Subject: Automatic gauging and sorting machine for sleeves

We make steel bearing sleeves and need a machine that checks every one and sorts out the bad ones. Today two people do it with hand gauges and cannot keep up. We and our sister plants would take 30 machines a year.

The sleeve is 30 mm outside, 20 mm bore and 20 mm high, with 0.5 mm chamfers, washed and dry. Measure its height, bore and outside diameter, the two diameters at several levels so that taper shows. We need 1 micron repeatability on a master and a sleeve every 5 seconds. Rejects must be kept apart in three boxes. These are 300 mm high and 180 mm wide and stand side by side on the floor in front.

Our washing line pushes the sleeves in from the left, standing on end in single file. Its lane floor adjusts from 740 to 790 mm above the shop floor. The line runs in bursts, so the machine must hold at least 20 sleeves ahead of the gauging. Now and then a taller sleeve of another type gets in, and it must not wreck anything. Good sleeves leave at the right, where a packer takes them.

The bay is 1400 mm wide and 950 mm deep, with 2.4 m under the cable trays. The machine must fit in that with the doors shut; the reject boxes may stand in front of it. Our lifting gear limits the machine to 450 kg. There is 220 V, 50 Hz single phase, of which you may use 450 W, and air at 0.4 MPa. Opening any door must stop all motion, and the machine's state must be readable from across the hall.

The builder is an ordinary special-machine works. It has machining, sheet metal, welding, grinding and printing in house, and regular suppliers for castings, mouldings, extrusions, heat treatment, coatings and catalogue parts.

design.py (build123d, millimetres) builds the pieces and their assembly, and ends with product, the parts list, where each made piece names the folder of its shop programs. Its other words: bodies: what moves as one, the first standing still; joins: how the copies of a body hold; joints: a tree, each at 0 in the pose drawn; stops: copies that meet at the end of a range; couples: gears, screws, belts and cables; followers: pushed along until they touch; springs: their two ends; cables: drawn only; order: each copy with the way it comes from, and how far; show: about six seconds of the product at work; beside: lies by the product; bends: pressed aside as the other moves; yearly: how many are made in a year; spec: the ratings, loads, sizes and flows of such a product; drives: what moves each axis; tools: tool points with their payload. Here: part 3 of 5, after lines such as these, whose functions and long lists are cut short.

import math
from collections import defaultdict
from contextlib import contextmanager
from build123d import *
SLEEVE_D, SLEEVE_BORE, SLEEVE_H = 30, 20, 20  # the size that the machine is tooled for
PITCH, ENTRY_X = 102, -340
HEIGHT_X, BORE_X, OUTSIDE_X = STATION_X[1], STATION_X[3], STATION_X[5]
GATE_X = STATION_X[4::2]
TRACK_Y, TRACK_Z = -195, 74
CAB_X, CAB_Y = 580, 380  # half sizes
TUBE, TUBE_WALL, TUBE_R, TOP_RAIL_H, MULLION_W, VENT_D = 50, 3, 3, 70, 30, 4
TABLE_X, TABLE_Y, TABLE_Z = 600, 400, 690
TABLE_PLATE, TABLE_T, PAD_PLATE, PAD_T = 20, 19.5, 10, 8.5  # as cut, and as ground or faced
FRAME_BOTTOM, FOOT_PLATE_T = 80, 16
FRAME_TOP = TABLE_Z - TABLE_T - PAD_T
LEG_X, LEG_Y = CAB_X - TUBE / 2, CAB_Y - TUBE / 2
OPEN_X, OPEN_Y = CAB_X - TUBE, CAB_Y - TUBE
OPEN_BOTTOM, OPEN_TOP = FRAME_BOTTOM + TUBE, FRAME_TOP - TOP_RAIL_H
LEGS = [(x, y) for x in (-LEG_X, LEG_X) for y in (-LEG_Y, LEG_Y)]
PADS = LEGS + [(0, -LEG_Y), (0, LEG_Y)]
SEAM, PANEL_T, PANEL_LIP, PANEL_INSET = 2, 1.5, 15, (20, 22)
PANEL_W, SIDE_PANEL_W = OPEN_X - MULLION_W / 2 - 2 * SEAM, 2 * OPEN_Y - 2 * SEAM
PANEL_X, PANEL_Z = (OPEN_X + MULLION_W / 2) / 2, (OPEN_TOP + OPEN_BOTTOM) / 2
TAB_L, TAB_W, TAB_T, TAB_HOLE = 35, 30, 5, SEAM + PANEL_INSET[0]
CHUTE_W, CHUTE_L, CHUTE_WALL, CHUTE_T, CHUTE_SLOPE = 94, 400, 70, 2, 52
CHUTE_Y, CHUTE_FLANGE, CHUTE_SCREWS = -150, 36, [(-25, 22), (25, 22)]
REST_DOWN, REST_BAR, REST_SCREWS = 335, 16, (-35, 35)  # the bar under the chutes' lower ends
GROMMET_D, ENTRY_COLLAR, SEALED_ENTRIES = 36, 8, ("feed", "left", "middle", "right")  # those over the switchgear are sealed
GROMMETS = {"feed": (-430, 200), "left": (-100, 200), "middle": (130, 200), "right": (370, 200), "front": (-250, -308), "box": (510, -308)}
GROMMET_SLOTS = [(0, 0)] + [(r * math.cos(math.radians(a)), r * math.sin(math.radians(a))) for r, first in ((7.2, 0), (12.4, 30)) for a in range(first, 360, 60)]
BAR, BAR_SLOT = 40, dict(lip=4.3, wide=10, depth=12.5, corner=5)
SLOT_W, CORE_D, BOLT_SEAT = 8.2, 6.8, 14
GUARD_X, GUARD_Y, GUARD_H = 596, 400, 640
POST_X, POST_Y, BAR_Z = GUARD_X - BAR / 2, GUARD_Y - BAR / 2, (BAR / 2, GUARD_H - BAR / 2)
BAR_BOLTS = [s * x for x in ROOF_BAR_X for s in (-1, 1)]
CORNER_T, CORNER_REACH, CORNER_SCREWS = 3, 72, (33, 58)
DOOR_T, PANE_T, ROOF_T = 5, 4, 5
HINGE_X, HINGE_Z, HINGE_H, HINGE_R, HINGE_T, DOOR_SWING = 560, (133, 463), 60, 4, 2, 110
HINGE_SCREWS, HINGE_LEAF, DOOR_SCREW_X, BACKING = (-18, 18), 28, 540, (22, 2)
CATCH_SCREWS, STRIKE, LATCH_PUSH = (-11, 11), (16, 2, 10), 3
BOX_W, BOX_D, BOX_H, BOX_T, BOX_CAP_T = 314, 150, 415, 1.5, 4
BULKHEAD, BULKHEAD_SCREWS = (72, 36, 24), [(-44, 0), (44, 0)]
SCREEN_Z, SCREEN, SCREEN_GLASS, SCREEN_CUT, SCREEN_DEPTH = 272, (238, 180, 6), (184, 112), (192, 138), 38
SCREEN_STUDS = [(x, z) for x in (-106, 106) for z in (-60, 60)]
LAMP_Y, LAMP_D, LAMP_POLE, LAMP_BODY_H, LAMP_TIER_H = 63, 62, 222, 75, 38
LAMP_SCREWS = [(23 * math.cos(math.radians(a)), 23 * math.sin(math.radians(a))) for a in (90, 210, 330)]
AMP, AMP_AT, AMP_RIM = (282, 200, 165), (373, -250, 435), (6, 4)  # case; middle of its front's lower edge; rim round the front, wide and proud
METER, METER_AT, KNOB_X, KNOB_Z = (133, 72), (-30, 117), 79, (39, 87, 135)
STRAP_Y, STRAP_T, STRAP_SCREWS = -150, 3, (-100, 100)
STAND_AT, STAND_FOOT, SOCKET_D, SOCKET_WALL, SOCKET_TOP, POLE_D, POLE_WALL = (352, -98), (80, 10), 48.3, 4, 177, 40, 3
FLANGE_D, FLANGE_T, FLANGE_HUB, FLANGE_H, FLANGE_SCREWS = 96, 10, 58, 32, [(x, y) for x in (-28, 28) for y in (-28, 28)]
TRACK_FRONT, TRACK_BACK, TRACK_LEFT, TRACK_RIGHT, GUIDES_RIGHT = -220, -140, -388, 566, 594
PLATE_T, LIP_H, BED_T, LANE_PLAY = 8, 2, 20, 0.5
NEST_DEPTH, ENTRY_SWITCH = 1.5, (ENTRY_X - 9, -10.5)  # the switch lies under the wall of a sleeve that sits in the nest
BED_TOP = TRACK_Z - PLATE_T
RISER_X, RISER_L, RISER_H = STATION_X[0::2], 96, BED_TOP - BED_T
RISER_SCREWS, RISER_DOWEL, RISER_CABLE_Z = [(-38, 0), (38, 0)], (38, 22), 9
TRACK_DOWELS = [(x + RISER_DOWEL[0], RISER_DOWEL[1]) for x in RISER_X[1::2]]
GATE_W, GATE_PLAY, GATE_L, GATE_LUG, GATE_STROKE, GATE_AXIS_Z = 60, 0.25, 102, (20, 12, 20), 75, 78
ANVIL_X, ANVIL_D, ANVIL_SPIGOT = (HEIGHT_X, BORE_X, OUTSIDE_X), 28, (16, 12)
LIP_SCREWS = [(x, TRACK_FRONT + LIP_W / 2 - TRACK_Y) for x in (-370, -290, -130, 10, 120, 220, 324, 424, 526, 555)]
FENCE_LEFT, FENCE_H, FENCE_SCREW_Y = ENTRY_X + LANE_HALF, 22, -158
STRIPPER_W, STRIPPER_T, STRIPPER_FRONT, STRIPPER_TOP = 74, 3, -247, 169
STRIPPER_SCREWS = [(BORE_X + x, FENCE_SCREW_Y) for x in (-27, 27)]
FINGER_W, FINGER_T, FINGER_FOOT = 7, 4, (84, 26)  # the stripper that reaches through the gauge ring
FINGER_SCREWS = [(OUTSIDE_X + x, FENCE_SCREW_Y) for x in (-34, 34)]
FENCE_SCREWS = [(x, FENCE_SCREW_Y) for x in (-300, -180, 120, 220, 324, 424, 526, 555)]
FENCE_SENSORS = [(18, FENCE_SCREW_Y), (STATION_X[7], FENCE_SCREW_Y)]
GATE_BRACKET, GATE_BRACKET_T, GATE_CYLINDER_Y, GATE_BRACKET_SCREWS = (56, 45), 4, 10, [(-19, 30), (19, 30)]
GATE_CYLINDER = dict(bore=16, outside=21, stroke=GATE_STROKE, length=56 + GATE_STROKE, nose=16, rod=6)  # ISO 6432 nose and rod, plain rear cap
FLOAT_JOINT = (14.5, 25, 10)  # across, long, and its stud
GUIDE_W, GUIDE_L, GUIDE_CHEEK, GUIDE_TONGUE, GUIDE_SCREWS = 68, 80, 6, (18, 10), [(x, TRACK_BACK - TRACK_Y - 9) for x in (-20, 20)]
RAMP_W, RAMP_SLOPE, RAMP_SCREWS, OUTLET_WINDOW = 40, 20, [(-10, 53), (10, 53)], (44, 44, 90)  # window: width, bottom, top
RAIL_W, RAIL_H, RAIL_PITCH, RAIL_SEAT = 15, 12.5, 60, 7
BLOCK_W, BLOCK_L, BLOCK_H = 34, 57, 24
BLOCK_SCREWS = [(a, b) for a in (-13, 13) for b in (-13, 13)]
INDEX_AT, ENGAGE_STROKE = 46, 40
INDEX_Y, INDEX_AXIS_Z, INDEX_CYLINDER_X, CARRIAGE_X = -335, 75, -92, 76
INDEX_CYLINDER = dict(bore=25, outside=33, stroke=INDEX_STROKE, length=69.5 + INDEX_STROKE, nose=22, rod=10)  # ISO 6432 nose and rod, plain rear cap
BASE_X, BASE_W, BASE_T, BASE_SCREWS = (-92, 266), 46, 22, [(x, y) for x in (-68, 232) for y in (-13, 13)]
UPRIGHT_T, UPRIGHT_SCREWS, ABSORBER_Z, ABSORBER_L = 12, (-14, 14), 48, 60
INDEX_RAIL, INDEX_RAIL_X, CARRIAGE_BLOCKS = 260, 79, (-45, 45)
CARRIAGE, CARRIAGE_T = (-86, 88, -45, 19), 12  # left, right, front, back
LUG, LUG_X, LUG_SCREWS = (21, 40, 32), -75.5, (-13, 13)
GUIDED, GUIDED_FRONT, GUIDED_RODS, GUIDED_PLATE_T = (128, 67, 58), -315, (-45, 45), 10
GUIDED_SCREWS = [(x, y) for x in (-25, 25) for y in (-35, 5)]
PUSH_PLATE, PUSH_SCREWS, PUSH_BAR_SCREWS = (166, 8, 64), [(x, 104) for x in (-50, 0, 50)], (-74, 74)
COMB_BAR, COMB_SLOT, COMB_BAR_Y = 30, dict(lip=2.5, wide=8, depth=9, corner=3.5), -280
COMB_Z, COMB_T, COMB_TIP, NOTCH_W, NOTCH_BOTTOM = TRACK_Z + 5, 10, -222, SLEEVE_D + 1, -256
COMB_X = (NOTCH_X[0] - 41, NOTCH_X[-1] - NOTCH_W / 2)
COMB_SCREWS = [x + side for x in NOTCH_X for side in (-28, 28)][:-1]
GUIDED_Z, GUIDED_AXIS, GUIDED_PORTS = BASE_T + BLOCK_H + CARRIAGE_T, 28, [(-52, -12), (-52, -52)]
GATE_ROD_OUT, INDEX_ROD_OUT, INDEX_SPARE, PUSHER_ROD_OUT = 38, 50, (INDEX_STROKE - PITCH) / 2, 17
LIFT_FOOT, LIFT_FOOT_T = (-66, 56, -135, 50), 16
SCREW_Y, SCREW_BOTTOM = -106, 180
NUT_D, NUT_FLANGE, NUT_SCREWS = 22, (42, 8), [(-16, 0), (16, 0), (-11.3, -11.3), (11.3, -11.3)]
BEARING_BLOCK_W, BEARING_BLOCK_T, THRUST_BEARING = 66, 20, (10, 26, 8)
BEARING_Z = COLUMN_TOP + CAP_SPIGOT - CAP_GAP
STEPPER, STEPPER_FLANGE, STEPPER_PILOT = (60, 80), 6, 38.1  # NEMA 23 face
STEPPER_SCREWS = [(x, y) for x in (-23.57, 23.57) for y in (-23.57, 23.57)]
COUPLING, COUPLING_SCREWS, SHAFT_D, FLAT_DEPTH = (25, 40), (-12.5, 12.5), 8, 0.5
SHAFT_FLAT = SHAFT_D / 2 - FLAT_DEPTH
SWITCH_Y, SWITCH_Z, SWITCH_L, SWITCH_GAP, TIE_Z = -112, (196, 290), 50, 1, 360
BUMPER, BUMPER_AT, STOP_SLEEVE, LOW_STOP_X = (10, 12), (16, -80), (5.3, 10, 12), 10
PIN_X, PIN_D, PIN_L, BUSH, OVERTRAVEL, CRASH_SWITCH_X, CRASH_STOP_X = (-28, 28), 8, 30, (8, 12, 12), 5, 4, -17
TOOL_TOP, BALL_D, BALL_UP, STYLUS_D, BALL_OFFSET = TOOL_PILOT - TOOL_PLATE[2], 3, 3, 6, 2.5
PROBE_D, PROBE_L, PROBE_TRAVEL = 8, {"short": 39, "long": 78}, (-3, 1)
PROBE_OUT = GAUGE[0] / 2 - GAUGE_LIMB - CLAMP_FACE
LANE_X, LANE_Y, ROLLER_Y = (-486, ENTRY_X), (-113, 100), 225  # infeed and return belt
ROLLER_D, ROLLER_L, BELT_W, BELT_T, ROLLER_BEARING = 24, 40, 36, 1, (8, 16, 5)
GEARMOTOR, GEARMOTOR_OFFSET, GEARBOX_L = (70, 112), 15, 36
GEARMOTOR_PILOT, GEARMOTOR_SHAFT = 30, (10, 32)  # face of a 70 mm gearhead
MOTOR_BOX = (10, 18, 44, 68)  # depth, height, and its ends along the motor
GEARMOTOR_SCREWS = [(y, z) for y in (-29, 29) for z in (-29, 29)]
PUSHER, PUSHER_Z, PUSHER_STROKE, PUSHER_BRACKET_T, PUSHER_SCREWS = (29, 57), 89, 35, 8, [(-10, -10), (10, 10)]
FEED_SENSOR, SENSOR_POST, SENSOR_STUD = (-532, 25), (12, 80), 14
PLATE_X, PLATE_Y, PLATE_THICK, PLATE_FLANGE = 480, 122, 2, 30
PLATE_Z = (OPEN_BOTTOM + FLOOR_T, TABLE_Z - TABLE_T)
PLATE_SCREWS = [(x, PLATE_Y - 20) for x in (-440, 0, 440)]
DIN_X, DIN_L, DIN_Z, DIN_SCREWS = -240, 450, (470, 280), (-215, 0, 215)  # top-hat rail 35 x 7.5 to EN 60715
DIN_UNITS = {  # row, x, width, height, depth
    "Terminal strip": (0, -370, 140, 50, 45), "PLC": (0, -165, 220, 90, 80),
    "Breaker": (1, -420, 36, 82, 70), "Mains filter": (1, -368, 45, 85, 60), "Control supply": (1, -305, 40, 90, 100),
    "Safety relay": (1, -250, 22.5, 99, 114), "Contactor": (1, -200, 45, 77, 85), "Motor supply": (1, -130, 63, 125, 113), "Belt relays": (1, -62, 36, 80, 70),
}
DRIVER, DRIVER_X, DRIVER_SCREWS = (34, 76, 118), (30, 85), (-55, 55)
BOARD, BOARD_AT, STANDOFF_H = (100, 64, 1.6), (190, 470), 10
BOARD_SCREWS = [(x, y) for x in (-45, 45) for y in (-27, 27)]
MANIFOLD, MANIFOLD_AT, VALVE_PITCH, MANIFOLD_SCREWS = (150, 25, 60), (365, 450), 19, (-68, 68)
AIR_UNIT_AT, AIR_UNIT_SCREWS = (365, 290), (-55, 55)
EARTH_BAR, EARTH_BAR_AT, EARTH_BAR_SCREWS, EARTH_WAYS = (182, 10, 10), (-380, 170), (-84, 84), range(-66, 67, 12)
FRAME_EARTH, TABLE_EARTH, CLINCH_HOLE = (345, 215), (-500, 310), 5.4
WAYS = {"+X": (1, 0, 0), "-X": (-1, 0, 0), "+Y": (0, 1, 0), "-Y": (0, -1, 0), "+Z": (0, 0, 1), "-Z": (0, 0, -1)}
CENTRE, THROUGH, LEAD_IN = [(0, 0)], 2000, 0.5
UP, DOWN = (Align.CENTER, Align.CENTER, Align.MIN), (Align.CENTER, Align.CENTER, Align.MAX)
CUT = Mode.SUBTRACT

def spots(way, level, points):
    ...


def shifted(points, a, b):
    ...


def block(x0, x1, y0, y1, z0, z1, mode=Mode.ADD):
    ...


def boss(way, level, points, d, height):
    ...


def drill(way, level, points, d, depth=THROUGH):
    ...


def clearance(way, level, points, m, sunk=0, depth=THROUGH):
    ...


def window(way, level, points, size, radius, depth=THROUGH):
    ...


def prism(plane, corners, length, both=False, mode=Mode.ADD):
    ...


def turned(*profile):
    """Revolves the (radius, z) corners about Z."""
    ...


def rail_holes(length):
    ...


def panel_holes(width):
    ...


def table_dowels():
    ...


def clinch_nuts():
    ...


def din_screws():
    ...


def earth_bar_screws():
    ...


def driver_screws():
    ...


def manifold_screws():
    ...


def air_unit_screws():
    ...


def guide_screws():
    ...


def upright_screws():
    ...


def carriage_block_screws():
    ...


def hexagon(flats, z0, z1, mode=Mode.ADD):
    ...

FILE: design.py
def make_lock_nut():
    with BuildPart() as nut:
        hexagon(7, 0, 3.2)
        turned((0, 3.2), (3.3, 3.2), (2.8, 5), (0, 5))
        drill("-Z", 0, CENTRE, 4)
    return nut.part


def make_clinch_nut():
    with BuildPart() as nut:
        turned((2, -0.9), (CLINCH_HOLE / 2, -0.9), (CLINCH_HOLE / 2, 0), (3.95, 0), (3.95, 2), (2, 2))
    return nut.part


def make_ring(bore, outside, high):
    """A washer, bush, bezel or bearing ring."""
    with BuildPart() as ring:
        Cylinder(outside / 2, high, align=UP)
        drill("-Z", 0, CENTRE, bore)
    return ring.part


def make_dowel(d, length):
    with BuildPart() as dowel:
        Cylinder(d / 2, length, align=UP)
        chamfer(dowel.edges().filter_by(GeomType.CIRCLE), d / 10)
    return dowel.part


def make_e_clip():
    """Open toward +y."""
    with BuildPart() as clip:
        Cylinder(6, 0.7, align=UP)
        drill("-Z", 0, CENTRE, 6)
        block(-2.6, 2.6, 0, 6, 0, 0.7, CUT)
    return clip.part


def make_slot_nut(m):
    """z = 0 bears behind the slot's lips; y runs along the slot."""
    with BuildPart() as nut:
        prism(Plane.XZ, [(3.9, 1.5), (3.9, 0), (7, 0), (7, -2), (4.5, -4.5), (-4.5, -4.5), (-7, -2), (-7, 0), (-3.9, 0), (-3.9, 1.5)], 6, both=True)
        drill("+Z", 2, CENTRE, m)
    return nut.part


def make_levelling_foot():
    with BuildPart() as foot:
        turned((0, 0), (35, 0), (35, 8), (14, 20), (8, 20), (8, 110), (0, 110))
    return foot.part


def make_grommet():
    r = GROMMET_D / 2
    with BuildPart() as grommet:
        turned((r - 2, 1), (r - 1, 2), (r + 3, 2), (r + 3, 0), (r, 0), (r, -TABLE_T), (r - 2, -TABLE_T))
    return grommet.part


def make_cable_entry():
    """A raised plug with a way for each cable; the cable pierces the skin over its way, which then grips it"""
    r = GROMMET_D / 2
    with BuildPart() as entry:
        turned((0, ENTRY_COLLAR), (r, ENTRY_COLLAR), (r + 3, 2), (r + 3, 0), (r, 0), (r, -TABLE_T), (0, -TABLE_T))
        drill("-Z", -TABLE_T, GROMMET_SLOTS, 6.2, TABLE_T + ENTRY_COLLAR - 0.3)
    return entry.part


def make_snap_bush():
    with BuildPart() as bush:
        turned((4.5, BOX_CAP_T), (6, BOX_CAP_T), (6, 0), (8, 0), (8, -1.5), (4.5, -1.5))
    return bush.part


def make_cable_clip():
    """Stuck on at z = 0; the cable runs along y."""
    with BuildPart() as clip:
        Box(20, 20, 2, align=UP)
        block(-5, 5, -4, 4, 2, 13)
        drill("+Y", 4, [(0, 8)], 6.2)
    return clip.part


def make_earth_stud():
    with BuildPart() as stud:
        turned((0, 0), (3.75, 0), (3.75, 0.8), (3, 0.8), (3, 16), (0, 16))
    return stud.part


def make_earth_bar():
    length, depth, height = EARTH_BAR
    with BuildPart() as bar:
        block(-length / 2, length / 2, 0, depth, -height / 2, height / 2)
        drill("+Y", depth, [(x, 0) for x in EARTH_WAYS], 4.5, 7)
        boss("+Z", height / 2, [(x, depth / 2 + 1) for x in EARTH_WAYS], 6, 4)
        clearance("+Y", depth, [(x, 0) for x in EARTH_BAR_SCREWS], 4)
    return bar.part


def make_earth_lug():
    with BuildPart() as lug:
        Cylinder(6, 1, align=UP)
        block(0, 14, -2.5, 2.5, 0, 1)
        block(12, 22, -2.5, 2.5, 0, 5)
        drill("-Z", 0, CENTRE, 6.4)
    return lug.part


def make_gland():
    with BuildPart() as gland:
        hexagon(19, 0, 3.5)
        turned((0, -8), (8, -8), (8, 0), (7.6, 0), (7.6, 5.5), (10.6, 5.5), (10.6, 19), (7.6, 25), (0, 25))
        drill("+Z", 25, CENTRE, 9)
    return gland.part


def make_air_inlet():
    with BuildPart() as inlet:
        hexagon(19, 0, 6)
        turned((0, -16), (8, -16), (8, 6), (6, 6), (6, 18), (0, 18))
        drill("+Z", 18, CENTRE, 8.2)
    return inlet.part


def make_hinge_fixed():
    """The pin is the z axis; the leaves' backs lie at y = HINGE_R."""
    with BuildPart() as leaf:
        block(HINGE_R + 0.2, HINGE_LEAF, HINGE_R - HINGE_T, HINGE_R, -HINGE_H / 2, HINGE_H / 2)
        for side in (-1, 1):
            with Locations((0, 0, side * 20.05)):
                Cylinder(HINGE_R, 19.9)
                block(0, 8, HINGE_R - HINGE_T, HINGE_R, -9.95, 9.95)
        Cylinder(2, HINGE_H)
        clearance("-Y", 0, [(POST_X - HINGE_X, z) for z in HINGE_SCREWS], 5)
    return leaf.part


def make_hinge_moving():
    with BuildPart() as leaf:
        block(-HINGE_LEAF, -HINGE_R - 0.2, HINGE_R - HINGE_T, HINGE_R, -HINGE_H / 2, HINGE_H / 2)
        Cylinder(HINGE_R, 20)
        block(-8, 0, HINGE_R - HINGE_T, HINGE_R, -10, 10)
        with Locations(Rot(0, 0, -DOOR_SWING)):
            block(0, 8, 0, HINGE_R - HINGE_T, -8, 8)  # opening stop
        drill("+Z", 10, CENTRE, 4.1)
        clearance("-Y", 0, [(DOOR_SCREW_X - HINGE_X, z) for z in HINGE_SCREWS], 4)
    return leaf.part


def catch(width, high, gap=0):
    """Stands on the bar over its slot, its face toward -y, that gap behind the shut doors."""
    face = DOOR_T + STRIKE[1] - BAR / 2 + gap
    block(-width / 2, width / 2, face, 7, 0, 1.5)
    block(-width / 2, width / 2, face, -5, 0, high)
    clearance("+Z", 1.5, [(x, 0) for x in CATCH_SCREWS], 5)


def make_door_catch():
    with BuildPart() as magnet:
        catch(54, 16)
    return magnet.part


def make_door_switch():
    with BuildPart() as switch:
        catch(38, 14, LATCH_PUSH)
    return switch.part


def make_strike():
    with BuildPart() as strike:
        Box(*STRIKE, align=(Align.CENTER, Align.MIN, Align.CENTER))
    return strike.part


def make_touchscreen():
    with BuildPart() as case:
        window_z = 6
        with BuildSketch(Plane.XZ):
            RectangleRounded(*SCREEN[:2], 5)
        extrude(amount=SCREEN[2])
        chamfer(case.edges().group_by(Axis.Y)[0], 2)
        block(-SCREEN_GLASS[0] / 2, SCREEN_GLASS[0] / 2, -SCREEN[2], 2 - SCREEN[2], window_z - SCREEN_GLASS[1] / 2, window_z + SCREEN_GLASS[1] / 2, CUT)
        block(1 - SCREEN_CUT[0] / 2, SCREEN_CUT[0] / 2 - 1, 0, SCREEN_DEPTH, 1 - SCREEN_CUT[1] / 2, SCREEN_CUT[1] / 2 - 1)
        boss("+Y", 0, SCREEN_STUDS, 4, 10)
    return case.part


def make_screen_glass():
    with BuildPart() as glass:
        Box(SCREEN_GLASS[0] - 3, 1, SCREEN_GLASS[1] - 3, align=(Align.CENTER, Align.MAX, Align.CENTER))
    return glass.part


def panel_control(*head):
    """A 22 mm operator: its threaded barrel, and the head that stands out along +z."""
    turned((0, -14), (11, -14), (11, 0), *head)


def make_push_button():
    with BuildPart() as button:
        panel_control((11, 7), (12.5, 7), (12.5, 11), (11, 12), (0, 12.5))
    return button.part


def make_selector_knob():
    with BuildPart() as knob:
        panel_control((11, 7), (12.5, 7), (12.5, 11), (0, 11))
        with Locations(Rot(0, 0, 45)):
            block(-3, 3, -12, 12, 11, 23)
    return knob.part


def make_stop_mushroom():
    with BuildPart() as stop:
        panel_control((11, 7), (12.5, 7), (12.5, 18), (22, 18), (22, 25), (18, 29), (8, 31), (0, 31))
    return stop.part


def make_rotary_handle():
    with BuildPart() as handle:
        panel_control((24, 0), (24, 5), (0, 5))
        block(-5, 5, -22, 22, 5, 18)
    return handle.part


def contact_body(width, height, depth):
    block(-width / 2, width / 2, -height / 2, height / 2, -depth, 0)
    drill("+Z", 0, CENTRE, 22, 14)


def make_contact_block():
    with BuildPart() as contacts:
        contact_body(30, 40, 45)
    return contacts.part


def make_valve_or_isolator_body():
    with BuildPart() as body:
        contact_body(45, 55, 60)
    return body.part


def make_bulkhead():
    width, depth, height = BULKHEAD
    with BuildPart() as terminals:
        Box(width + 28, depth, 3, align=UP)
        Box(width, depth, height, align=UP)
        clearance("+Z", 3, BULKHEAD_SCREWS, 4)
    return terminals.part


def make_mains_plug():
    """Its cord enters at the origin, along +y."""
    with BuildPart() as plug:
        block(-18, 18, 18, 48, -16, 16)
        fillet(plug.edges().filter_by(Axis.Y), 8)
        boss("+Y", 0, CENTRE, 14, 18)
        for x, z, turn in ((0, 9, 0), (-8, -5, 30), (8, -5, -30)):
            with Locations(Pos(x, 57, z) * Rot(0, turn, 0)):
                Box(1.5, 18, 6.3)
    return plug.part


def make_lamp_foot():
    with BuildPart() as foot:
        turned((5, 0), (LAMP_D / 2, 0), (LAMP_D / 2, 12), (12, 24), (10, 28), (7, 28), (7, 4), (5, 4))
        clearance("+Z", 28, LAMP_SCREWS, 4, 24)
    return foot.part


def make_lamp_base():
    with BuildPart() as base:
        turned((5, 0), (15, 0), (15, 14), (LAMP_D / 2 - 3, 15), (LAMP_D / 2, 18), (LAMP_D / 2, LAMP_BODY_H), (0, LAMP_BODY_H), (0, 10), (5, 10))
    return base.part


def make_lamp_tier():
    with BuildPart() as tier:
        Cylinder(LAMP_D / 2, LAMP_TIER_H, align=UP)
        chamfer(tier.edges().filter_by(GeomType.CIRCLE), 1.5)
    return tier.part


def amplifier_threads():
    """On top for the strap, below for the stand."""
    return [(x, STRAP_Y - AMP_AT[1]) for x in STRAP_SCREWS], shifted(FLANGE_SCREWS, STAND_AT[0] - AMP_AT[0], STAND_AT[1] - AMP_AT[1])


def make_amplifier():
    width, depth, height = AMP
    with BuildPart() as case:
        block(-width / 2, width / 2, -AMP_RIM[1], depth, 0, height)
        fillet(case.edges().filter_by(Axis.Y), 4)
        window("-Y", -AMP_RIM[1], [(0, height / 2)], (width - 2 * AMP_RIM[0], height - 2 * AMP_RIM[0]), 2, AMP_RIM[1])
        block(METER_AT[0] - METER[0] / 2, METER_AT[0] + METER[0] / 2, 0, 3, METER_AT[1] - METER[1] / 2, METER_AT[1] + METER[1] / 2, CUT)
        drill("+Z", height, amplifier_threads()[0], 5, 10)
        drill("-Z", 0, amplifier_threads()[1], 5, 10)
    return case.part


def make_amplifier_dial():
    pivot = (0, 12 - METER[1] / 2)
    with BuildPart() as dial:
        Box(METER[0], 6, METER[1])
        with BuildSketch(Plane.XZ.offset(3)):
            with Locations(pivot):
                with PolarLocations(48, 13, 45, 90, endpoint=True):
                    Rectangle(7, 0.8)
        extrude(amount=-0.5, mode=CUT)
        boss("-Y", -3, [pivot], 12, 2)
        block(-0.5, 0.5, -4, -3, pivot[1], pivot[1] + 42)
    return dial.part


def make_amplifier_knob():
    with BuildPart() as knob:
        turned((0, 0), (15, 0), (15, 3), (12, 4), (11, 17), (0, 17))
        block(-1, 1, 4, 13, 0, 18)
    return knob.part


def make_zero_screw():
    with BuildPart() as zero:
        Cylinder(5, 4, align=UP)
        block(-5, 5, -0.5, 0.5, 3, 4, CUT)
    return zero.part


def round_cylinder(bore, outside, stroke, length, nose, rod):
    """z = 0 is the shoulder behind the threaded nose; throttle elbows and two reed switches lie on +y."""
    r, tube = outside / 2, bore / 2 + 1.3
    turned((0, -length), (r - 1, -length), (r, 1 - length), (r, 22 - length), (tube, 22 - length), (tube, -22), (r, -22), (r, 0), (nose / 2, 0), (nose / 2, nose), (0, nose))
    boss("+Y", r - 2, [(0, -11), (0, 11 - length)], 10, 20)
    boss("+Y", r + 18, [(0, -11), (0, 11 - length)], 4, 12)
    for z in (-32, 32 - length):
        boss("+Z", z - 3, CENTRE, 2 * tube + 2, 6)
        block(-4, 4, tube, tube + 7, z - 8, z + 8)
    drill("+Z", -15, CENTRE, bore, stroke + 8)
    drill("+Z", nose, CENTRE, rod + 0.06, nose + 15)


def piston_rod(bore, stroke, rod, out, **_):
    """z = 0 is the piston's front; out is how far the tip stands from the shoulder when it is home."""
    turned((0, -8), (bore / 2 - 0.03, -8), (bore / 2 - 0.03, 0), (rod / 2, 0), (rod / 2, 14.5 + stroke + out), (rod / 2 - 0.5, 15 + stroke + out), (0, 15 + stroke + out))


def make_gate_cylinder():
    with BuildPart() as barrel:
        round_cylinder(**GATE_CYLINDER)
    return barrel.part


def make_gate_rod():
    with BuildPart() as rod:
        piston_rod(**GATE_CYLINDER, out=GATE_ROD_OUT)
    return rod.part


def make_floating_joint():
    """The stud is on +z; the ball and slide inside are undrawn"""
    across, length, stud = FLOAT_JOINT
    with BuildPart() as coupler:
        hexagon(10, -length, 0)
        boss("-Z", -4, CENTRE, across, 12)
        boss("+Z", 0, CENTRE, 6, stud)
        drill("-Z", -length, CENTRE, 6, 12)
    return coupler.part


def make_index_cylinder():
    with BuildPart() as barrel:
        round_cylinder(**INDEX_CYLINDER)
    return barrel.part


def make_index_rod():
    with BuildPart() as rod:
        piston_rod(**INDEX_CYLINDER, out=INDEX_ROD_OUT)
    return rod.part


def make_shock_absorber():
    with BuildPart() as absorber:
        turned((0, 0), (4, 0), (4, -6), (5, -6), (5, 4 - ABSORBER_L), (3.5, 4 - ABSORBER_L), (3.5, -ABSORBER_L), (0, -ABSORBER_L))
    return absorber.part


def make_guided_cylinder():
    """y = 0 is its front; z = 0 its underside."""
    width, length, height = GUIDED
    with BuildPart() as body:
        block(-width / 2, width / 2, -length, 0, 0, height)
        chamfer(body.edges().filter_by(Axis.Y), 2)
        drill("+Y", 0, [(x, GUIDED_AXIS) for x in GUIDED_RODS], 20.06)
        drill("-Y", -length, [(x, GUIDED_AXIS) for x in GUIDED_RODS], 26, 4)
        drill("+Y", -7, [(0, GUIDED_AXIS)], 32, ENGAGE_STROKE + 10)
        drill("+Y", 0, [(0, GUIDED_AXIS)], 16.06, 7)
        drill("-Y", -length, [(0, GUIDED_AXIS)], 37, 2)
        boss("-Y", 2 - length, [(0, GUIDED_AXIS)], 33, 1.5)
        drill("-Y", -length, [(x, z) for x in (-55, 55) for z in (7, 49)], 5, 8)
        for x in (-40, -12, 12, 40):  # switch slots
            block(x - 2.5, x + 2.5, -length, 0, height - 5, height, CUT)
            block(x - 2.5, x + 2.5, -length, 0, 0, 4, CUT)
        clearance("+Z", height, shifted(GUIDED_SCREWS, 0, INDEX_Y - GUIDED_FRONT), 5, 8)
        boss("+Z", height, GUIDED_PORTS, 11, 14)
    return body.part


def make_guided_plate():
    width, length, height = GUIDED
    with BuildPart() as plate:
        block(2 - width / 2, width / 2 - 2, 2, 2 + GUIDED_PLATE_T, 1, height - 1)
        boss("-Y", 2, [(x, GUIDED_AXIS) for x in GUIDED_RODS], 20, length - 3)
        boss("-Y", 2, [(0, GUIDED_AXIS)], 16, ENGAGE_STROKE + 9)
        boss("-Y", -7 - ENGAGE_STROKE, [(0, GUIDED_AXIS)], 31.94, 10)
        drill("+Y", 2 + GUIDED_PLATE_T, shifted(PUSH_SCREWS, 0, -GUIDED_Z), 6, GUIDED_PLATE_T)
    return plate.part


def make_pusher_cylinder():
    side, length = PUSHER
    with BuildPart() as body:
        Box(side, side, length, align=DOWN)
        chamfer(body.edges().filter_by(Axis.Z), 1.5)
        drill("+Z", -6, CENTRE, 16, PUSHER_STROKE + 6)
        drill("+Z", 0, CENTRE, 8.06, 6)
        drill("+Z", 0, PUSHER_SCREWS, 4, 10)
        boss("+Y", side / 2, [(0, -8), (0, 8 - length)], 10, 14)
    return body.part


def make_pusher_rod():
    with BuildPart() as rod:
        turned((0, PUSHER_ROD_OUT), (4, PUSHER_ROD_OUT), (4, -6 - PUSHER_STROKE), (7.97, -6 - PUSHER_STROKE), (7.97, -12 - PUSHER_STROKE), (0, -12 - PUSHER_STROKE))
        drill("+Z", PUSHER_ROD_OUT, CENTRE, 4, 12)
    return rod.part


def rail_section(play):
    half = [(RAIL_W / 2, 0), (RAIL_W / 2, 5), (RAIL_W / 2 - 2, 7), (RAIL_W / 2 - 2, 8), (RAIL_W / 2, 10), (RAIL_W / 2, RAIL_H + 10 * play)]
    return [(x + play, z) for x, z in half] + [(-x - play, z) for x, z in reversed(half)]


def make_rail(length):
    with BuildPart() as rail:
        prism(Plane.XZ, rail_section(0), length / 2, both=True)
        drill("+Z", RAIL_H, [(0, y) for y in rail_holes(length)], 4.5)
        drill("+Z", RAIL_H, [(0, y) for y in rail_holes(length)], 7.5, RAIL_H - RAIL_SEAT)
    return rail.part


def make_rail_block():
    with BuildPart() as runner:
        block(-BLOCK_W / 2, BLOCK_W / 2, -20, 20, 4.5, BLOCK_H)
        block(0.5 - BLOCK_W / 2, BLOCK_W / 2 - 0.5, -BLOCK_L / 2, BLOCK_L / 2, 4.5, BLOCK_H - 1)
        prism(Plane.XZ, rail_section(0.03), BLOCK_L, both=True, mode=CUT)
        drill("+Z", BLOCK_H, BLOCK_SCREWS, 4, 6.5)
    return runner.part


def make_bumper():
    with BuildPart() as bumper:
        Cylinder(BUMPER[0] / 2, BUMPER[1], align=UP)
        boss("-Z", 0, CENTRE, 4, 8)
    return bumper.part


def make_ball_screw():
    """z = 0 is the shoulder under the bearings."""
    bottom, journal = SCREW_BOTTOM - BEARING_Z, THRUST_BEARING[0] / 2
    with BuildPart() as screw:
        turned((0, bottom), (5, bottom), (6, bottom + 1), (6, 0), (journal, 0), (journal, 29), (SHAFT_D / 2, 29), (SHAFT_D / 2, 58.5), (SHAFT_D / 2 - 0.5, 59), (0, 59))
        block(SHAFT_FLAT, SHAFT_D, -SHAFT_D, SHAFT_D, 45, 59, CUT)
    return screw.part

def make_ball_nut():
    with BuildPart() as nut:
        Cylinder(NUT_FLANGE[0] / 2, NUT_FLANGE[1], align=UP)
        block(-30, 30, 15, 30, 0, NUT_FLANGE[1], CUT)
        boss("-Z", 0, CENTRE, NUT_D - 0.04, 27)
        drill("+Z", NUT_FLANGE[1], CENTRE, 12.06)
        clearance("+Z", NUT_FLANGE[1], NUT_SCREWS, 4, depth=NUT_FLANGE[1])
    return nut.part


def make_bearing_nut():
    with BuildPart() as nut:
        Cylinder(7, 6, align=UP)
        hexagon(16, 6, 12)
        drill("-Z", 0, CENTRE, 10)
    return nut.part


def make_coupling(motor_shaft):
    """The motor is on +z."""
    with BuildPart() as coupling:
        Cylinder(COUPLING[0] / 2, COUPLING[1])
        for z, side in ((-4, 1), (-1.3, -1), (1.3, 1), (4, -1)):
            with Locations((0, side * 6, z)):
                Box(30, 26, 0.8, mode=CUT)
        drill("+Z", COUPLING[1], CENTRE, SHAFT_D + 0.02)
        drill("+Z", COUPLING[1] / 2, CENTRE, motor_shaft + 0.02, COUPLING[1] / 2)
        drill("+X", COUPLING[0] / 2, [(0, z) for z in COUPLING_SCREWS], 4, COUPLING[0] / 2)
    return coupling.part


def make_stepper():
    side, length = STEPPER
    with BuildPart() as stator:
        Box(side, side, length, align=UP)
        fillet(stator.edges().filter_by(Axis.Z), 4)
        window("+Z", length, [(1.2 * x, 1.2 * y) for x, y in STEPPER_SCREWS], (20, 20), 5, length - STEPPER_FLANGE)
        boss("-Z", 0, CENTRE, STEPPER_PILOT - 0.04, 1.6)
        clearance("+Z", length, STEPPER_SCREWS, 5)
        drill("+Z", length - 12, CENTRE, 36, length - 24)
        drill("-Z", -2, CENTRE, SHAFT_D + 0.06, length - 1)
        boss("+Y", side / 2, [(-8, length - 8)], 10, 5)
    return stator.part


def make_stepper_rotor():
    r, length = SHAFT_D / 2, STEPPER[1]
    with BuildPart() as rotor:
        turned((0, -21), (r - 0.5, -21), (r, -20.5), (r, 12.1), (17.7, 12.1), (17.7, length - 12.1), (r, length - 12.1), (r, length - 4), (0, length - 4))
        block(SHAFT_FLAT, SHAFT_D, -SHAFT_D, SHAFT_D, -21, -6, CUT)
    return rotor.part


def make_gearmotor():
    """Along +z from its face; the output shaft is the z axis."""
    side, length = GEARMOTOR
    with BuildPart() as case:
        with BuildSketch(Plane((0, GEARMOTOR_OFFSET, 0))):
            RectangleRounded(side, side, 5)
        extrude(amount=length)
        with BuildSketch(Plane((0, GEARMOTOR_OFFSET, GEARBOX_L))):  # the seam between gearhead and motor
            Rectangle(side + 2, side + 2)
            RectangleRounded(side - 2, side - 2, 4, mode=CUT)
        extrude(amount=1, mode=CUT)
        window("+Z", length, [(1.15 * x, 1.15 * y + GEARMOTOR_OFFSET) for x, y in GEARMOTOR_SCREWS], (20, 20), 5, length - GEARBOX_L)
        block(-side / 2 - MOTOR_BOX[0], -side / 2, -8, MOTOR_BOX[1] - 8, *MOTOR_BOX[2:])
        boss("-Z", 0, CENTRE, GEARMOTOR_PILOT - 0.04, 3)
        clearance("+Z", length, shifted(GEARMOTOR_SCREWS, 0, GEARMOTOR_OFFSET), 5)
        drill("-Z", -3, CENTRE, GEARMOTOR_SHAFT[0] + 0.06, 28)
        drill("+Z", 22, CENTRE, 24, 10)
    return case.part


def make_gearmotor_shaft():
    r, length = GEARMOTOR_SHAFT[0] / 2, GEARMOTOR_SHAFT[1]
    with BuildPart() as shaft:
        turned((0, -length), (r - 0.5, -length), (r, 0.5 - length), (r, 12.1), (11.8, 12.1), (11.8, 21.9), (r, 21.9), (r, 24.5), (0, 24.5))
        block(-r, r, r - FLAT_DEPTH, r, -length, -7, CUT)
    return shaft.part


def make_belt():
    with BuildPart() as belt:
        with BuildSketch(Plane.YZ):
            SlotCenterToCenter(2 * ROLLER_Y, ROLLER_D + 2 * BELT_T)
            SlotCenterToCenter(2 * ROLLER_Y, ROLLER_D, mode=CUT)
        extrude(amount=BELT_W / 2, both=True)
    return belt.part


def make_proximity_switch():
    with BuildPart() as switch:
        turned((0, 0), (4, 0), (4, 3 - SWITCH_L), (3, 3 - SWITCH_L), (3, -SWITCH_L), (0, -SWITCH_L))
    return switch.part


def make_spring_anchor():
    with BuildPart() as anchor:
        turned((0, -6), (2, -6), (2, 0), (3.5, 0), (3.5, 3), (2.5, 3), (2.5, 14.5), (3.5, 14.5), (3.5, 16), (0, 16))
    return anchor.part


def make_guide_pin():
    with BuildPart() as pin:
        turned((0, -PIN_L - 9), (3, -PIN_L - 9), (3, -PIN_L), (PIN_D / 2 - 0.02, -PIN_L), (PIN_D / 2 - 0.02, 0), (6.5, 0), (6.5, 5), (6, 5.5), (0, 5.5))
        hexagon(4, 2, 5.5, CUT)
    return pin.part


def make_probe(length):
    with BuildPart() as probe:
        turned((0, 0), (PROBE_D / 2 - 0.01, 0), (PROBE_D / 2 - 0.01, -length), (3, -length), (2.2, -length - 15), (0, -length - 15))
        drill("+Z", 0, CENTRE, 4.06, 12)
        drill("+Z", 0, CENTRE, 6, -PROBE_TRAVEL[0])
        drill("+Z", -6, CENTRE, 5, 6)
    return probe.part


def make_probe_plunger():
    with BuildPart() as plunger:
        back, collar = -12 - PROBE_TRAVEL[0], -6 - PROBE_TRAVEL[1]
        turned((0, back), (2.47, back), (2.47, collar), (2, collar), (2, 0.6), (2.8, 1.2), (2, 1.9), (2.8, 2.6), (2, 3.3), (2, PROBE_OUT - 1), (1, PROBE_OUT), (0, PROBE_OUT))
    return plunger.part


def make_contact_ball():
    with BuildPart() as ball:
        Sphere(BALL_D / 2)
    return ball.part


def make_thumb_screw():
    with BuildPart() as thumb:
        turned((0, -25), (2, -25), (2, 0), (4, 0), (4, 6), (8, 6), (8, 9.5), (0, 9.5))
    return thumb.part


def make_photo_sensor():
    with BuildPart() as sensor:
        block(-10, 10, -22, 12, 0, 46)
        chamfer(sensor.edges().filter_by(Axis.X).group_by(Axis.Z)[0].sort_by(Axis.Y)[0], 12)
        drill("-Z", 0, CENTRE, SENSOR_POST[0] + 0.1)
        drill("+Y", 12, [(0, 23)], 4, 12)
    return sensor.part


def make_sleeve():
    with BuildPart() as sleeve:
        Cylinder(SLEEVE_D / 2, SLEEVE_H, align=UP)
        drill("-Z", 0, CENTRE, SLEEVE_BORE)
        chamfer(sleeve.edges().filter_by(GeomType.CIRCLE), 0.5)
    return sleeve.part


def make_din_rail():
    half = [(13.5, 0), (13.5, 6.5), (17.5, 6.5), (17.5, 7.5), (12.5, 7.5), (12.5, 1)]
    with BuildPart() as rail:
        prism(Plane.YZ, [(y, z) for z, y in half + [(-z, y) for z, y in reversed(half)]], DIN_L / 2, both=True)
        clearance("+Y", 1, [(x, 0) for x in DIN_SCREWS], 4)
    return rail.part


def make_din_unit(name):
    """Clips over the rail's lips; a shoulder above and below carries its terminals."""
    _, _, width, height, depth = DIN_UNITS[name]
    count = max(int(width // 12), 2)
    with BuildPart() as unit:
        block(-width / 2, width / 2, 4, 0.7 * depth, -height / 2, height / 2)
        block(-width / 2, width / 2, 8, depth, -0.3 * height, 0.3 * height)
        block(-width, width, 6.5, 7.5, -17.6, 17.6, CUT)
        block(-width, width, 0, 7.5, -16.8, 16.8, CUT)
        drill("+Y", 0.7 * depth, [((k + 0.5) * width / count - width / 2, s * 0.4 * height) for k in range(count) for s in (-1, 1)], 5, 4)
    return unit.part


def make_stepper_driver():
    width, depth, height = DRIVER
    with BuildPart() as driver:
        block(-width / 2, width / 2, 0, 3, -height / 2, height / 2)
        block(-width / 2, width / 2, 3, depth, 10 - height / 2, height / 2 - 10)
        for k in range(6):
            block(width / 2 - 10, width / 2, 10 + 10 * k, 16 + 10 * k, 10 - height / 2, height / 2, CUT)
        block(-12, -2, depth, depth + 10, -42, 42)
        clearance("+Y", 3, [(0, z) for z in DRIVER_SCREWS], 4)
    return driver.part


def valve_x():
    return [(k - 2.5) * VALVE_PITCH for k in range(6)]


def make_valve_manifold():
    width, depth, height = MANIFOLD
    with BuildPart() as manifold:
        block(-width / 2, width / 2, 0, depth, -height / 2, height / 2)
        for x in valve_x():
            block(x - 9, x + 9, depth, depth + 27, -70, 35)
        boss("+Y", depth + 27, [(x, z) for x in valve_x() for z in (-8, 12)], 11, 12)
        clearance("+Y", depth, [(x, 0) for x in MANIFOLD_SCREWS], 4)
    return manifold.part


def make_air_unit():
    """Filter-regulator with its gauge, pressure switch and soft-start dump valve on one bracket."""
    with BuildPart() as unit:
        block(-65, 65, 0, 3, -15, 50)
        block(-62, 62, 3, 48, -20, 20)
        boss("-Z", -20, [(35, 26)], 36, 70)
        boss("+Z", 20, [(25, 26)], 30, 42)
        boss("+Y", 48, [(35, 0)], 38, 16)
        block(-42, -18, 12, 42, 20, 55)
        boss("-Z", -20, [(-30, 26)], 16, 30)
        boss("+Y", 48, [(-45, 0)], 10, 8)
        clearance("+Y", 3, [(x, 40) for x in AIR_UNIT_SCREWS], 4)
    return unit.part


# ---------------------------------------------------------------- Where each copy sits, on which body, and how it goes in

PLACES, BODIES, JOINS, SCREWS = defaultdict(list), {"frame": []}, [], {}
ORDER = []
frames, step_lists = [Location()], [ORDER]


def point(*p):
    return [round(v, 3) for v in (frames[-1] * Pos(*p)).position]


def direction(way):
    return [round(b - a, 4) for a, b in zip(point(0, 0, 0), point(*WAYS.get(way, way)))]


@contextmanager
def at(place):
    frames.append(frames[-1] * place)
    yield
    frames.pop()


def step(names, way, travel, then=()):
    """then: the further moves that bring it out of the machine."""
    route = {"path": [[travel * v for v in direction(way)], *map(list, then)]} if then else {"from": direction(way), "travel": travel}
    step_lists[-1].append({"put": list(names), **route})


@contextmanager
def bench(name, way="+Z", travel=500, then=()):
    """What is put inside is built aside, and then goes in as one."""
    step_lists.append([])
    yield
    group = f"{name} {sum(s.get('group', '').startswith(name) for s in ORDER) + 1}"
    ORDER.append({"group": group, "steps": step_lists.pop()})
    step(["@" + group], way, travel, then)


def place(piece, *places, body="frame"):
    names = []
    for where in places:
        PLACES[piece].append(frames[-1] * where)
        names.append(f"{piece}-{len(PLACES[piece])}")
    BODIES.setdefault(body, []).extend(names)
    return names


def put(piece, *places, way="+Z", travel=100, body="frame", then=()):
    names = place(piece, *places, body=body)
    step(names, way, travel, then)
    return names if len(names) > 1 else names[0]


def screws(kind, m, length, way, level, points, body="frame", then=()):
    piece = f"{kind} screw M{m}x{length}"
    SCREWS[piece] = (kind, m, length)
    return put(piece, *spots(way, level, points), way=way, travel=length + 6, body=body, then=then)


def nuts(piece, way, level, points, travel=20, body="frame"):
    return put(piece, *spots(way, level, points), way=way, travel=travel, body=body)


def slot_nuts(m, way, level, points, along, travel, lip=BAR_SLOT["lip"], body="frame"):
    """Nuts slid in from the end of the slot in that face."""
    outward, run = Vector(WAYS[way]), Vector(WAYS[along])
    places = [Plane(spot.position - outward * lip, x_dir=run.cross(outward), z_dir=outward).location for spot in spots(way, level, points)]
    put(f"Slot nut M{m}", *places, way=along, travel=travel, body=body)


def join(kind, one, others):
    JOINS.extend([one, other, kind] for other in ([others] if isinstance(others, str) else others))


def dowels(size, level, points, held_by, way="+Z", body="frame"):
    """Pins whose lower ends lie at that level; they are m6, a light drive into the H7 holes of held_by"""
    names = place(f"Dowel {size}", *spots("+Z", level, points), body=body)
    step(names, way, 30)
    join("press", held_by, names)


ALONG_X, ALONG_Y = Plane.YZ.location, Plane.XZ.location  # a bar's z along +x or -y, its y upward
JOINTS, STOPS, COUPLES, FOLLOWERS, BENDS, DRIVES, SPRINGS = [], [], [], [], [], [], []


def joint(name, kind, on, where, way, ends=None, stops=(), **more):
    JOINTS.append({"name": name, "type": kind, "on": on, "moves": name, "at": point(*where), "axis": direction(way), **({"range": list(ends)} if ends else {}), **more})
    STOPS.extend({"joint": name, "at": end, "between": list(pair)} for end, pair in zip(ends or (), stops))


def air_drive(name, by, bore, speed):
    force = round(0.4 * math.pi * bore**2 / 4)  # going out at 0.4 MPa; the rod takes up to a quarter off the way back
    DRIVES.append({"joint": name, "by": by, "rated": force, "peak": force, "speed": speed})


def panel_places():
    """Front left, front right, both rear, left side, right side."""
    front = [Rot(0, 0, turn) * Pos(x, -CAB_Y, PANEL_Z) for turn in (0, 180) for x in (-PANEL_X, PANEL_X)]
    return front + [Pos(-CAB_X, 0, PANEL_Z) * Rot(0, 0, -90) * Rot(0, 180, 0), Pos(CAB_X, 0, PANEL_Z) * Rot(0, 0, 90)]


def chute_place(x):
    return Pos(x, CHUTE_Y, PLATE_Z[1] - 2 * CHUTE_T) * Rot(CHUTE_SLOPE, 0, 0) * Pos(0, 0, CHUTE_T)


def fit_earth_stud(piece, way, level, where):
    """Welded on before the piece is coated, and masked."""
    join("weld", put("Earth stud", *spots(way, level, [where]), way=way, travel=20), piece)
    for name, height in (("Nut M6", 0.8), ("Earth lug", 6), ("Toothed washer", 7), ("Nut M6", 7.7)):
        nuts(name, way, level + height, [where])


def fit_frame():
    """MIG welded; pads, tabs and chute rest are then faced or drilled in place, and all is powder coated."""
    legs = put("Leg", *[Pos(x, y, (FRAME_BOTTOM + FRAME_TOP) / 2) for x, y in LEGS])
    front_back, left_right = (legs[0::2], legs[1::2]), (legs[:2], legs[2:])

    def rails(long, short, z):
        names = put(long, *[Pos(0, y, z) * ALONG_X for y in (-LEG_Y, LEG_Y)], travel=650)
        names += put(short, *[Pos(x, 0, z) * ALONG_Y for x in (-LEG_X, LEG_X)], travel=650)
        for name, ends in zip(names, front_back + left_right):
            join("weld", name, ends)
        return names

    lower = rails("Bottom rail", "Bottom side rail", FRAME_BOTTOM + TUBE / 2)
    mullions = put("Mullion", *[Pos(0, y, PANEL_Z) for y in (-LEG_Y, LEG_Y)], travel=600)
    for mullion, rail in zip(mullions, lower):
        join("weld", mullion, rail)
    join("weld", put("Floor", Pos(0, 0, OPEN_BOTTOM), travel=600), lower)
    fit_earth_stud(legs[1], "+X", -OPEN_X, FRAME_EARTH)
    join("weld", put("Chute rest", chute_place(PANEL_X) * Pos(0, -REST_DOWN, -REST_BAR / 2), way="-Y", travel=60), [mullions[0], legs[2]])
    upper = rails("Top rail", "Top side rail", FRAME_TOP - TOP_RAIL_H / 2)
    for mullion, rail in zip(mullions, upper):
        join("weld", mullion, rail)
    for plate, leg in zip(put("Foot plate", *[Pos(x, y, FRAME_BOTTOM) for x, y in LEGS], way="-Z", travel=30), legs):
        join("weld", plate, leg)
    for pad, under in zip(put("Table pad", *[Pos(x, y, FRAME_TOP) for x, y in PADS], travel=30), legs + upper):
        join("weld", pad, under)
    uprights = [(name, PLACES[piece][k].position) for piece, names in (("Leg", legs), ("Mullion", mullions)) for k, name in enumerate(names)]
    for where, width in zip(panel_places(), 4 * [PANEL_W] + 2 * [SIDE_PANEL_W]):
        with at(where):
            tabs = [Plane((x + math.copysign(TAB_HOLE, x), PANEL_T + TAB_T, z), x_dir=(-x, 0, 0), z_dir=(0, -1, 0)).location for x, z in panel_holes(width)]
            for name, tab in zip(put("Tab", *tabs, way="-Y", travel=30), tabs):
                join("weld", name, min(uprights, key=lambda u: (u[1] - (where * tab).position).length)[0])
    with bench("levelling feet", "-Z", 60):
        put("Levelling foot", *[Pos(x, y, 0) for x, y in LEGS])
        nuts("Nut M16", "+Z", FRAME_BOTTOM - FOOT_PLATE_T - 14.8, LEGS, 70)


def fit_electrics():
    with bench("electrical panel", travel=600), at(Pos(0, PLATE_Y, 0)):
        panel = put("Electrical panel", Location())
        board_holes = shifted(BOARD_SCREWS, *BOARD_AT)
        join("press", panel, put("Standoff", *spots("+Y", -PLATE_THICK, board_holes), way="-Y", travel=20))
        join("press", panel, nuts("Clinch nut M4", "-Y", -PLATE_THICK, clinch_nuts()))
        put("Valve board", Plane((BOARD_AT[0], STANDOFF_H - PLATE_THICK, BOARD_AT[1]), x_dir=(-1, 0, 0), z_dir=(0, 1, 0)).location, way="+Y")
        screws("Button", 3, 6, "+Y", STANDOFF_H - PLATE_THICK + BOARD[2], board_holes)
        rails = put("DIN rail", *[Pos(DIN_X, 0, z) for z in DIN_Z], way="+Y")
        screws("Button", 4, 6, "+Y", 1, din_screws())
        for name, (row, x, *_) in DIN_UNITS.items():
            join("snap", put(name, Pos(x, 0, DIN_Z[row]), way="+Y", travel=30), rails[row])
        put("Stepper driver", *[Pos(x, 0, DIN_Z[0]) for x in DRIVER_X], way="+Y")
        screws("Button", 4, 8, "+Y", 3, driver_screws())
        put("Valve manifold", Pos(MANIFOLD_AT[0], 0, MANIFOLD_AT[1]), way="+Y")
        screws("Cap", 4, 30, "+Y", MANIFOLD[1], manifold_screws())
        put("Air unit", Pos(AIR_UNIT_AT[0], 0, AIR_UNIT_AT[1]), way="+Y")
        screws("Button", 4, 8, "+Y", 3, air_unit_screws())
        put("Earth bar", Pos(EARTH_BAR_AT[0], 0, EARTH_BAR_AT[1]), way="+Y")
        screws("Cap", 4, 16, "+Y", EARTH_BAR[1], earth_bar_screws())
    screws("Cap", 6, 12, "+Z", PLATE_Z[0] + PLATE_THICK, PLATE_SCREWS)
    nuts("Nut M6", "-Z", OPEN_BOTTOM, PLATE_SCREWS)


def fit_table():
    table = put("Table", Pos(0, 0, TABLE_Z))
    screws("Countersunk", 8, 30, "+Z", TABLE_Z, PADS)
    screws("Cap", 6, 12, "-Z", PLATE_Z[1] - PLATE_THICK, PLATE_SCREWS, then=[(-40, 0, -150), (0, -600, 0)])
    for name, where in GROMMETS.items():
        join("press", table, put("Cable entry" if name in SEALED_ENTRIES else "Grommet", Pos(*where, TABLE_Z), travel=30))
    dowels("6x30", TABLE_Z + LIFT_FOOT_T - 30, table_dowels(), table)
    dowels("8x80", TABLE_Z + BED_TOP - 81, shifted(TRACK_DOWELS, 0, TRACK_Y), table)
    out_back = [(60, 0, -130), (0, 200, 0)]
    for piece, level in (("Toothed washer", 0), ("Earth lug", 0.7)):  # on a spot left bare
        put(piece, *spots("-Z", PLATE_Z[1] - level, [TABLE_EARTH]), way="-Z", travel=10, then=out_back)
    screws("Cap", 6, 12, "-Z", PLATE_Z[1] - 1.7, [TABLE_EARTH], then=out_back)
    for x in GATE_X:
        with at(chute_place(x)):
            with bench("chute", "-Y", 200, [(0, -400, 0)]):  # welded, and then painted as one
                chute = put("Chute", Location())
                join("weld", put("Chute throat", Location()), chute)
            screws("Button", 5, 10, "+Z", CHUTE_T, [(side, -REST_DOWN) for side in REST_SCREWS], then=[(0, -100, 0)])
        screws("Cap", 6, 12, "-Z", PLATE_Z[1] - CHUTE_T, shifted(CHUTE_SCREWS, x, CHUTE_Y), then=[(0, 0, -420), (0, -400, 0)])


def corner_points(z):
    """The corner plates' screws in the long bar at height z, and those in the posts."""
    inward = math.copysign(1, GUARD_H / 2 - z)
    return [(s * (POST_X - d), z) for s in (-1, 1) for d in CORNER_SCREWS], [(s * POST_X, z + inward * d) for s in (-1, 1) for d in CORNER_SCREWS]


def fit_long_bar(z):
    """The front bar at that height, with its nuts and the doors' catch or switch."""
    low = z < GUARD_H / 2
    way, face = ("+Z", BAR) if low else ("-Z", GUARD_H - BAR)
    put("Long bar", Pos(0, -POST_Y, z) * ALONG_X)
    slot_nuts(6, "-Y", -GUARD_Y, corner_points(z)[0], "+X", 2 * GUARD_X)
    holes = [(x, -POST_Y) for x in CATCH_SCREWS]
    slot_nuts(5, way, face, holes, "+X", GUARD_X)
    name = put("Door catch" if low else "Door switch", Pos(0, -POST_Y, face) * Rot(0, 0 if low else 180, 0), way=way, travel=30)
    screws("Button", 5, 10, way, face + (1.5 if low else -1.5), holes)
    return name


def fit_sills():
    for turn in (0, 180):
        with at(Rot(0, 0, turn)):
            fit_long_bar(BAR_Z[0])
            screws("Cap", 6, 35, "+Z", BAR - BOLT_SEAT, [(x, -POST_Y) for x in BAR_BOLTS])


def fit_transfer():
    index_ends, carriage_z = (-INDEX_AT, PITCH - INDEX_AT), BASE_T + BLOCK_H
    with at(Pos(0, INDEX_Y, 0)):
        with bench("transfer base", travel=150):
            put("Transfer base", Location())
            put("Index rail", Pos(INDEX_RAIL_X, 0, BASE_T) * Rot(0, 0, 90))
            screws("Cap", 4, 16, "+Z", BASE_T + RAIL_SEAT, [(INDEX_RAIL_X + x, 0) for x in rail_holes(INDEX_RAIL)])
            put("Rail block", *[Pos(CARRIAGE_X + x, 0, BASE_T) * Rot(0, 0, 90) for x in CARRIAGE_BLOCKS], way="+X", travel=300, body="index")
            put("Cylinder upright", Pos(BASE_X[0] + UPRIGHT_T / 2, 0, BASE_T))
            put("Stop upright", Pos(BASE_X[1] - UPRIGHT_T / 2, 0, BASE_T))
            screws("Cap", 5, 25, "-Z", 8, upright_screws())
        screws("Cap", 6, 25, "+Z", BASE_T - 7, BASE_SCREWS)
        absorbers = []
        for way, back, face, end, outside in zip(("+X", "-X"), ("-X", "+X"), CARRIAGE[:2], index_ends, BASE_X):
            absorbers.append(put("Shock absorber", *spots(way, CARRIAGE_X + face + end, [(0, ABSORBER_Z)]), way=back, travel=50))
            nuts("Thin nut M10x1", back, outside, [(0, ABSORBER_Z)], 32)
        with at(Pos(INDEX_CYLINDER_X, 0, INDEX_AXIS_Z) * ALONG_X):
            drawn_in = INDEX_CYLINDER["stroke"] - INDEX_AT - INDEX_SPARE
            cylinder = place("Index cylinder", Location()) + place("Index rod", Pos(0, 0, -15 - drawn_in), body="index")
            step(cylinder, "-Z", 110)
            nuts("Nose nut M22", "+Z", UPRIGHT_T, CENTRE, 100)
            nuts("Thin nut M10x1.25", "+Z", CARRIAGE_X + LUG_X - LUG[0] / 2 - 5 - INDEX_CYLINDER_X, CENTRE, 30, "index")
        with at(Pos(CARRIAGE_X, 0, carriage_z)):
            put("Rod lug", Pos(LUG_X, 0, CARRIAGE_T), way="+X", travel=30, body="index")
            carriage = put("Index carriage", Location(), way="+Y", body="index")
            screws("Cap", 4, 12, "+Z", CARRIAGE_T - 5, carriage_block_screws(), "index")
            screws("Cap", 5, 35, "+Z", CARRIAGE_T + LUG[2] - 6, [(LUG_X, y) for y in LUG_SCREWS], "index")
            body = Pos(0, GUIDED_FRONT - INDEX_Y, CARRIAGE_T)
            guided = place("Guided cylinder", body, body="index") + place("Guided plate", body, body="engage")
            step(guided, "+Z", 100)
            screws("Cap", 5, 60, "+Z", CARRIAGE_T + GUIDED[2] - 8, GUIDED_SCREWS, "index")
    front, middle = COMB_BAR_Y - COMB_BAR / 2, COMB_Z - COMB_BAR / 2
    with bench("comb", travel=100):
        put("Comb bar", Pos(sum(COMB_X) / 2, COMB_BAR_Y, middle) * ALONG_X, body="engage")
        holes, bolts = [(x, COMB_BAR_Y) for x in COMB_SCREWS], [(CARRIAGE_X + x, middle) for x in PUSH_BAR_SCREWS]
        slot_nuts(5, "+Z", COMB_Z, holes, "+X", 900, COMB_SLOT["lip"], "engage")
        slot_nuts(5, "-Y", front, bolts, "+X", 600, COMB_SLOT["lip"], "engage")
        put("Comb", Pos(0, COMB_BAR_Y, COMB_Z), body="engage")
        screws("Cap", 5, 16, "+Z", COMB_Z + COMB_T, holes, "engage")
        put("Push plate", Pos(CARRIAGE_X, front - PUSH_PLATE[1] / 2, COMB_Z - COMB_BAR), way="-Y", body="engage")
        screws("Cap", 5, 16, "-Y", front - PUSH_PLATE[1], bolts, "engage")
    screws("Cap", 6, 16, "+Y", front, shifted(PUSH_SCREWS, CARRIAGE_X, 0), "engage")
    joint("index", "slide", "frame", (CARRIAGE_X, INDEX_Y, BASE_T + RAIL_H), "+X", index_ends, [(carriage, a) for a in absorbers])
    joint("engage", "slide", "index", (CARRIAGE_X, GUIDED_FRONT, GUIDED_Z + GUIDED_AXIS), "+Y", (0, ENGAGE_STROKE), 2 * [guided], after={"index": -INDEX_AT})
    air_drive("index", cylinder, INDEX_CYLINDER["bore"], 200)
    air_drive("engage", guided, 32, 160)


def fit_sensor(x, y, z, up, turn=0):
    with at(Pos(x, y, z) * Rot(0, 0, turn)):
        put("Sensor post", Location(), travel=20)
        put("Photo sensor", Pos(0, 0, up))
        screws("Set", 4, 6, "+Y", SENSOR_POST[0] / 2 + 6, [(0, up + 23)])


def fit_track():
    with at(Pos(0, TRACK_Y, 0)):
        put("Riser", *[Pos(x, 0, 0) for x in RISER_X])
        with bench("track bed", travel=100):
            put("Track bed", Pos(0, 0, BED_TOP))
            put("Anvil", *[Pos(x, 0, BED_TOP) for x in ANVIL_X], travel=30)
            screws("Cap", 5, 16, "-Z", RISER_H, [(x, 0) for x in ANVIL_X])
            put("Gate guide", *[Pos(x, 0, 0) for x in GATE_X], way="-Z", travel=50)
            screws("Cap", 5, 20, "-Z", RISER_H - GUIDE_TONGUE[1], guide_screws())
            put("Exit ramp", Location(), way="+X", travel=30)
            screws("Cap", 4, 30, "+X", TABLE_X - 13, RAMP_SCREWS)
            put("Proximity switch", Pos(*ENTRY_SWITCH, TRACK_Z - 0.5), way="-Z", travel=40)  # the comb waits for it
            nuts("Thin nut M8x1", "-Z", RISER_H, [ENTRY_SWITCH], 30)
        screws("Cap", 6, 70, "+Z", BED_TOP - 7, [p for x in RISER_X for p in shifted(RISER_SCREWS, x, 0)])
        for name in ("Entry plate", "Gauging plate", "Idle plate", "Exit plate"):
            put(name, Pos(0, 0, BED_TOP))
    for k, x in enumerate(GATE_X, 1):
        name, lug_back = f"gate {k}", TRACK_FRONT + GATE_L
        with bench("reject gate", travel=100):
            put("Gate bracket", Pos(x, GATE_CYLINDER_Y, 0))
            with at(Pos(x, GATE_CYLINDER_Y, GATE_AXIS_Z) * ALONG_Y):
                cylinder = place("Gate cylinder", Location()) + place("Gate rod", Pos(0, 0, -15), body=name)
                step(cylinder, "-Z", 130)
                nuts("Thin nut M16x1.5", "+Z", GATE_BRACKET_T, CENTRE, 130)
                nuts("Thin nut M6", "+Z", GATE_CYLINDER_Y - lug_back - FLOAT_JOINT[1] - 3, CENTRE, 30, name)
                put("Floating joint", Pos(0, 0, GATE_CYLINDER_Y - lug_back), travel=20, body=name)
            put("Gate", Pos(x, TRACK_FRONT, BED_TOP), way="-Y", travel=30, body=name)
        screws("Cap", 6, 16, "+Z", GATE_BRACKET_T, shifted(GATE_BRACKET_SCREWS, x, GATE_CYLINDER_Y))
        joint(name, "slide", "frame", (x, GATE_CYLINDER_Y, GATE_AXIS_Z), "+Y", (0, GATE_STROKE), 2 * [cylinder])
        air_drive(name, cylinder, GATE_CYLINDER["bore"], 250)
    top = TRACK_Z + FENCE_H
    put("Front lip", Pos(0, TRACK_Y, TRACK_Z))
    screws("Button", 3, 16, "+Z", TRACK_Z + LIP_H, shifted(LIP_SCREWS, 0, TRACK_Y))
    put("Fence", Pos(0, TRACK_Y, TRACK_Z))
    screws("Cap", 5, 35, "+Z", top - 6, FENCE_SCREWS)
    put("Stripper", Pos(BORE_X, TRACK_Y, top))
    screws("Cap", 5, 45, "+Z", top + STRIPPER_T, STRIPPER_SCREWS)
    put("Ring stripper", Pos(OUTSIDE_X, TRACK_Y, top))
    screws("Cap", 5, 45, "+Z", top + FINGER_T, FINGER_SCREWS)
    for (x, y), up in zip(FENCE_SENSORS, (30, 6)):
        fit_sensor(x, y, top, up)


def fit_bearing(kind, where, way, body):
    rings = place(f"{kind} outer ring", where) + place(f"{kind} inner ring", where, body=body)
    step(rings, way, 30)
    return rings[1]


def tighten_coupling(where, body, motor_shaft):
    with at(where):
        for z, d in zip(COUPLING_SCREWS, (SHAFT_D, motor_shaft)):
            screws("Set", 4, 8, "+X", d / 2 - FLAT_DEPTH + 8, [(0, z)], body)
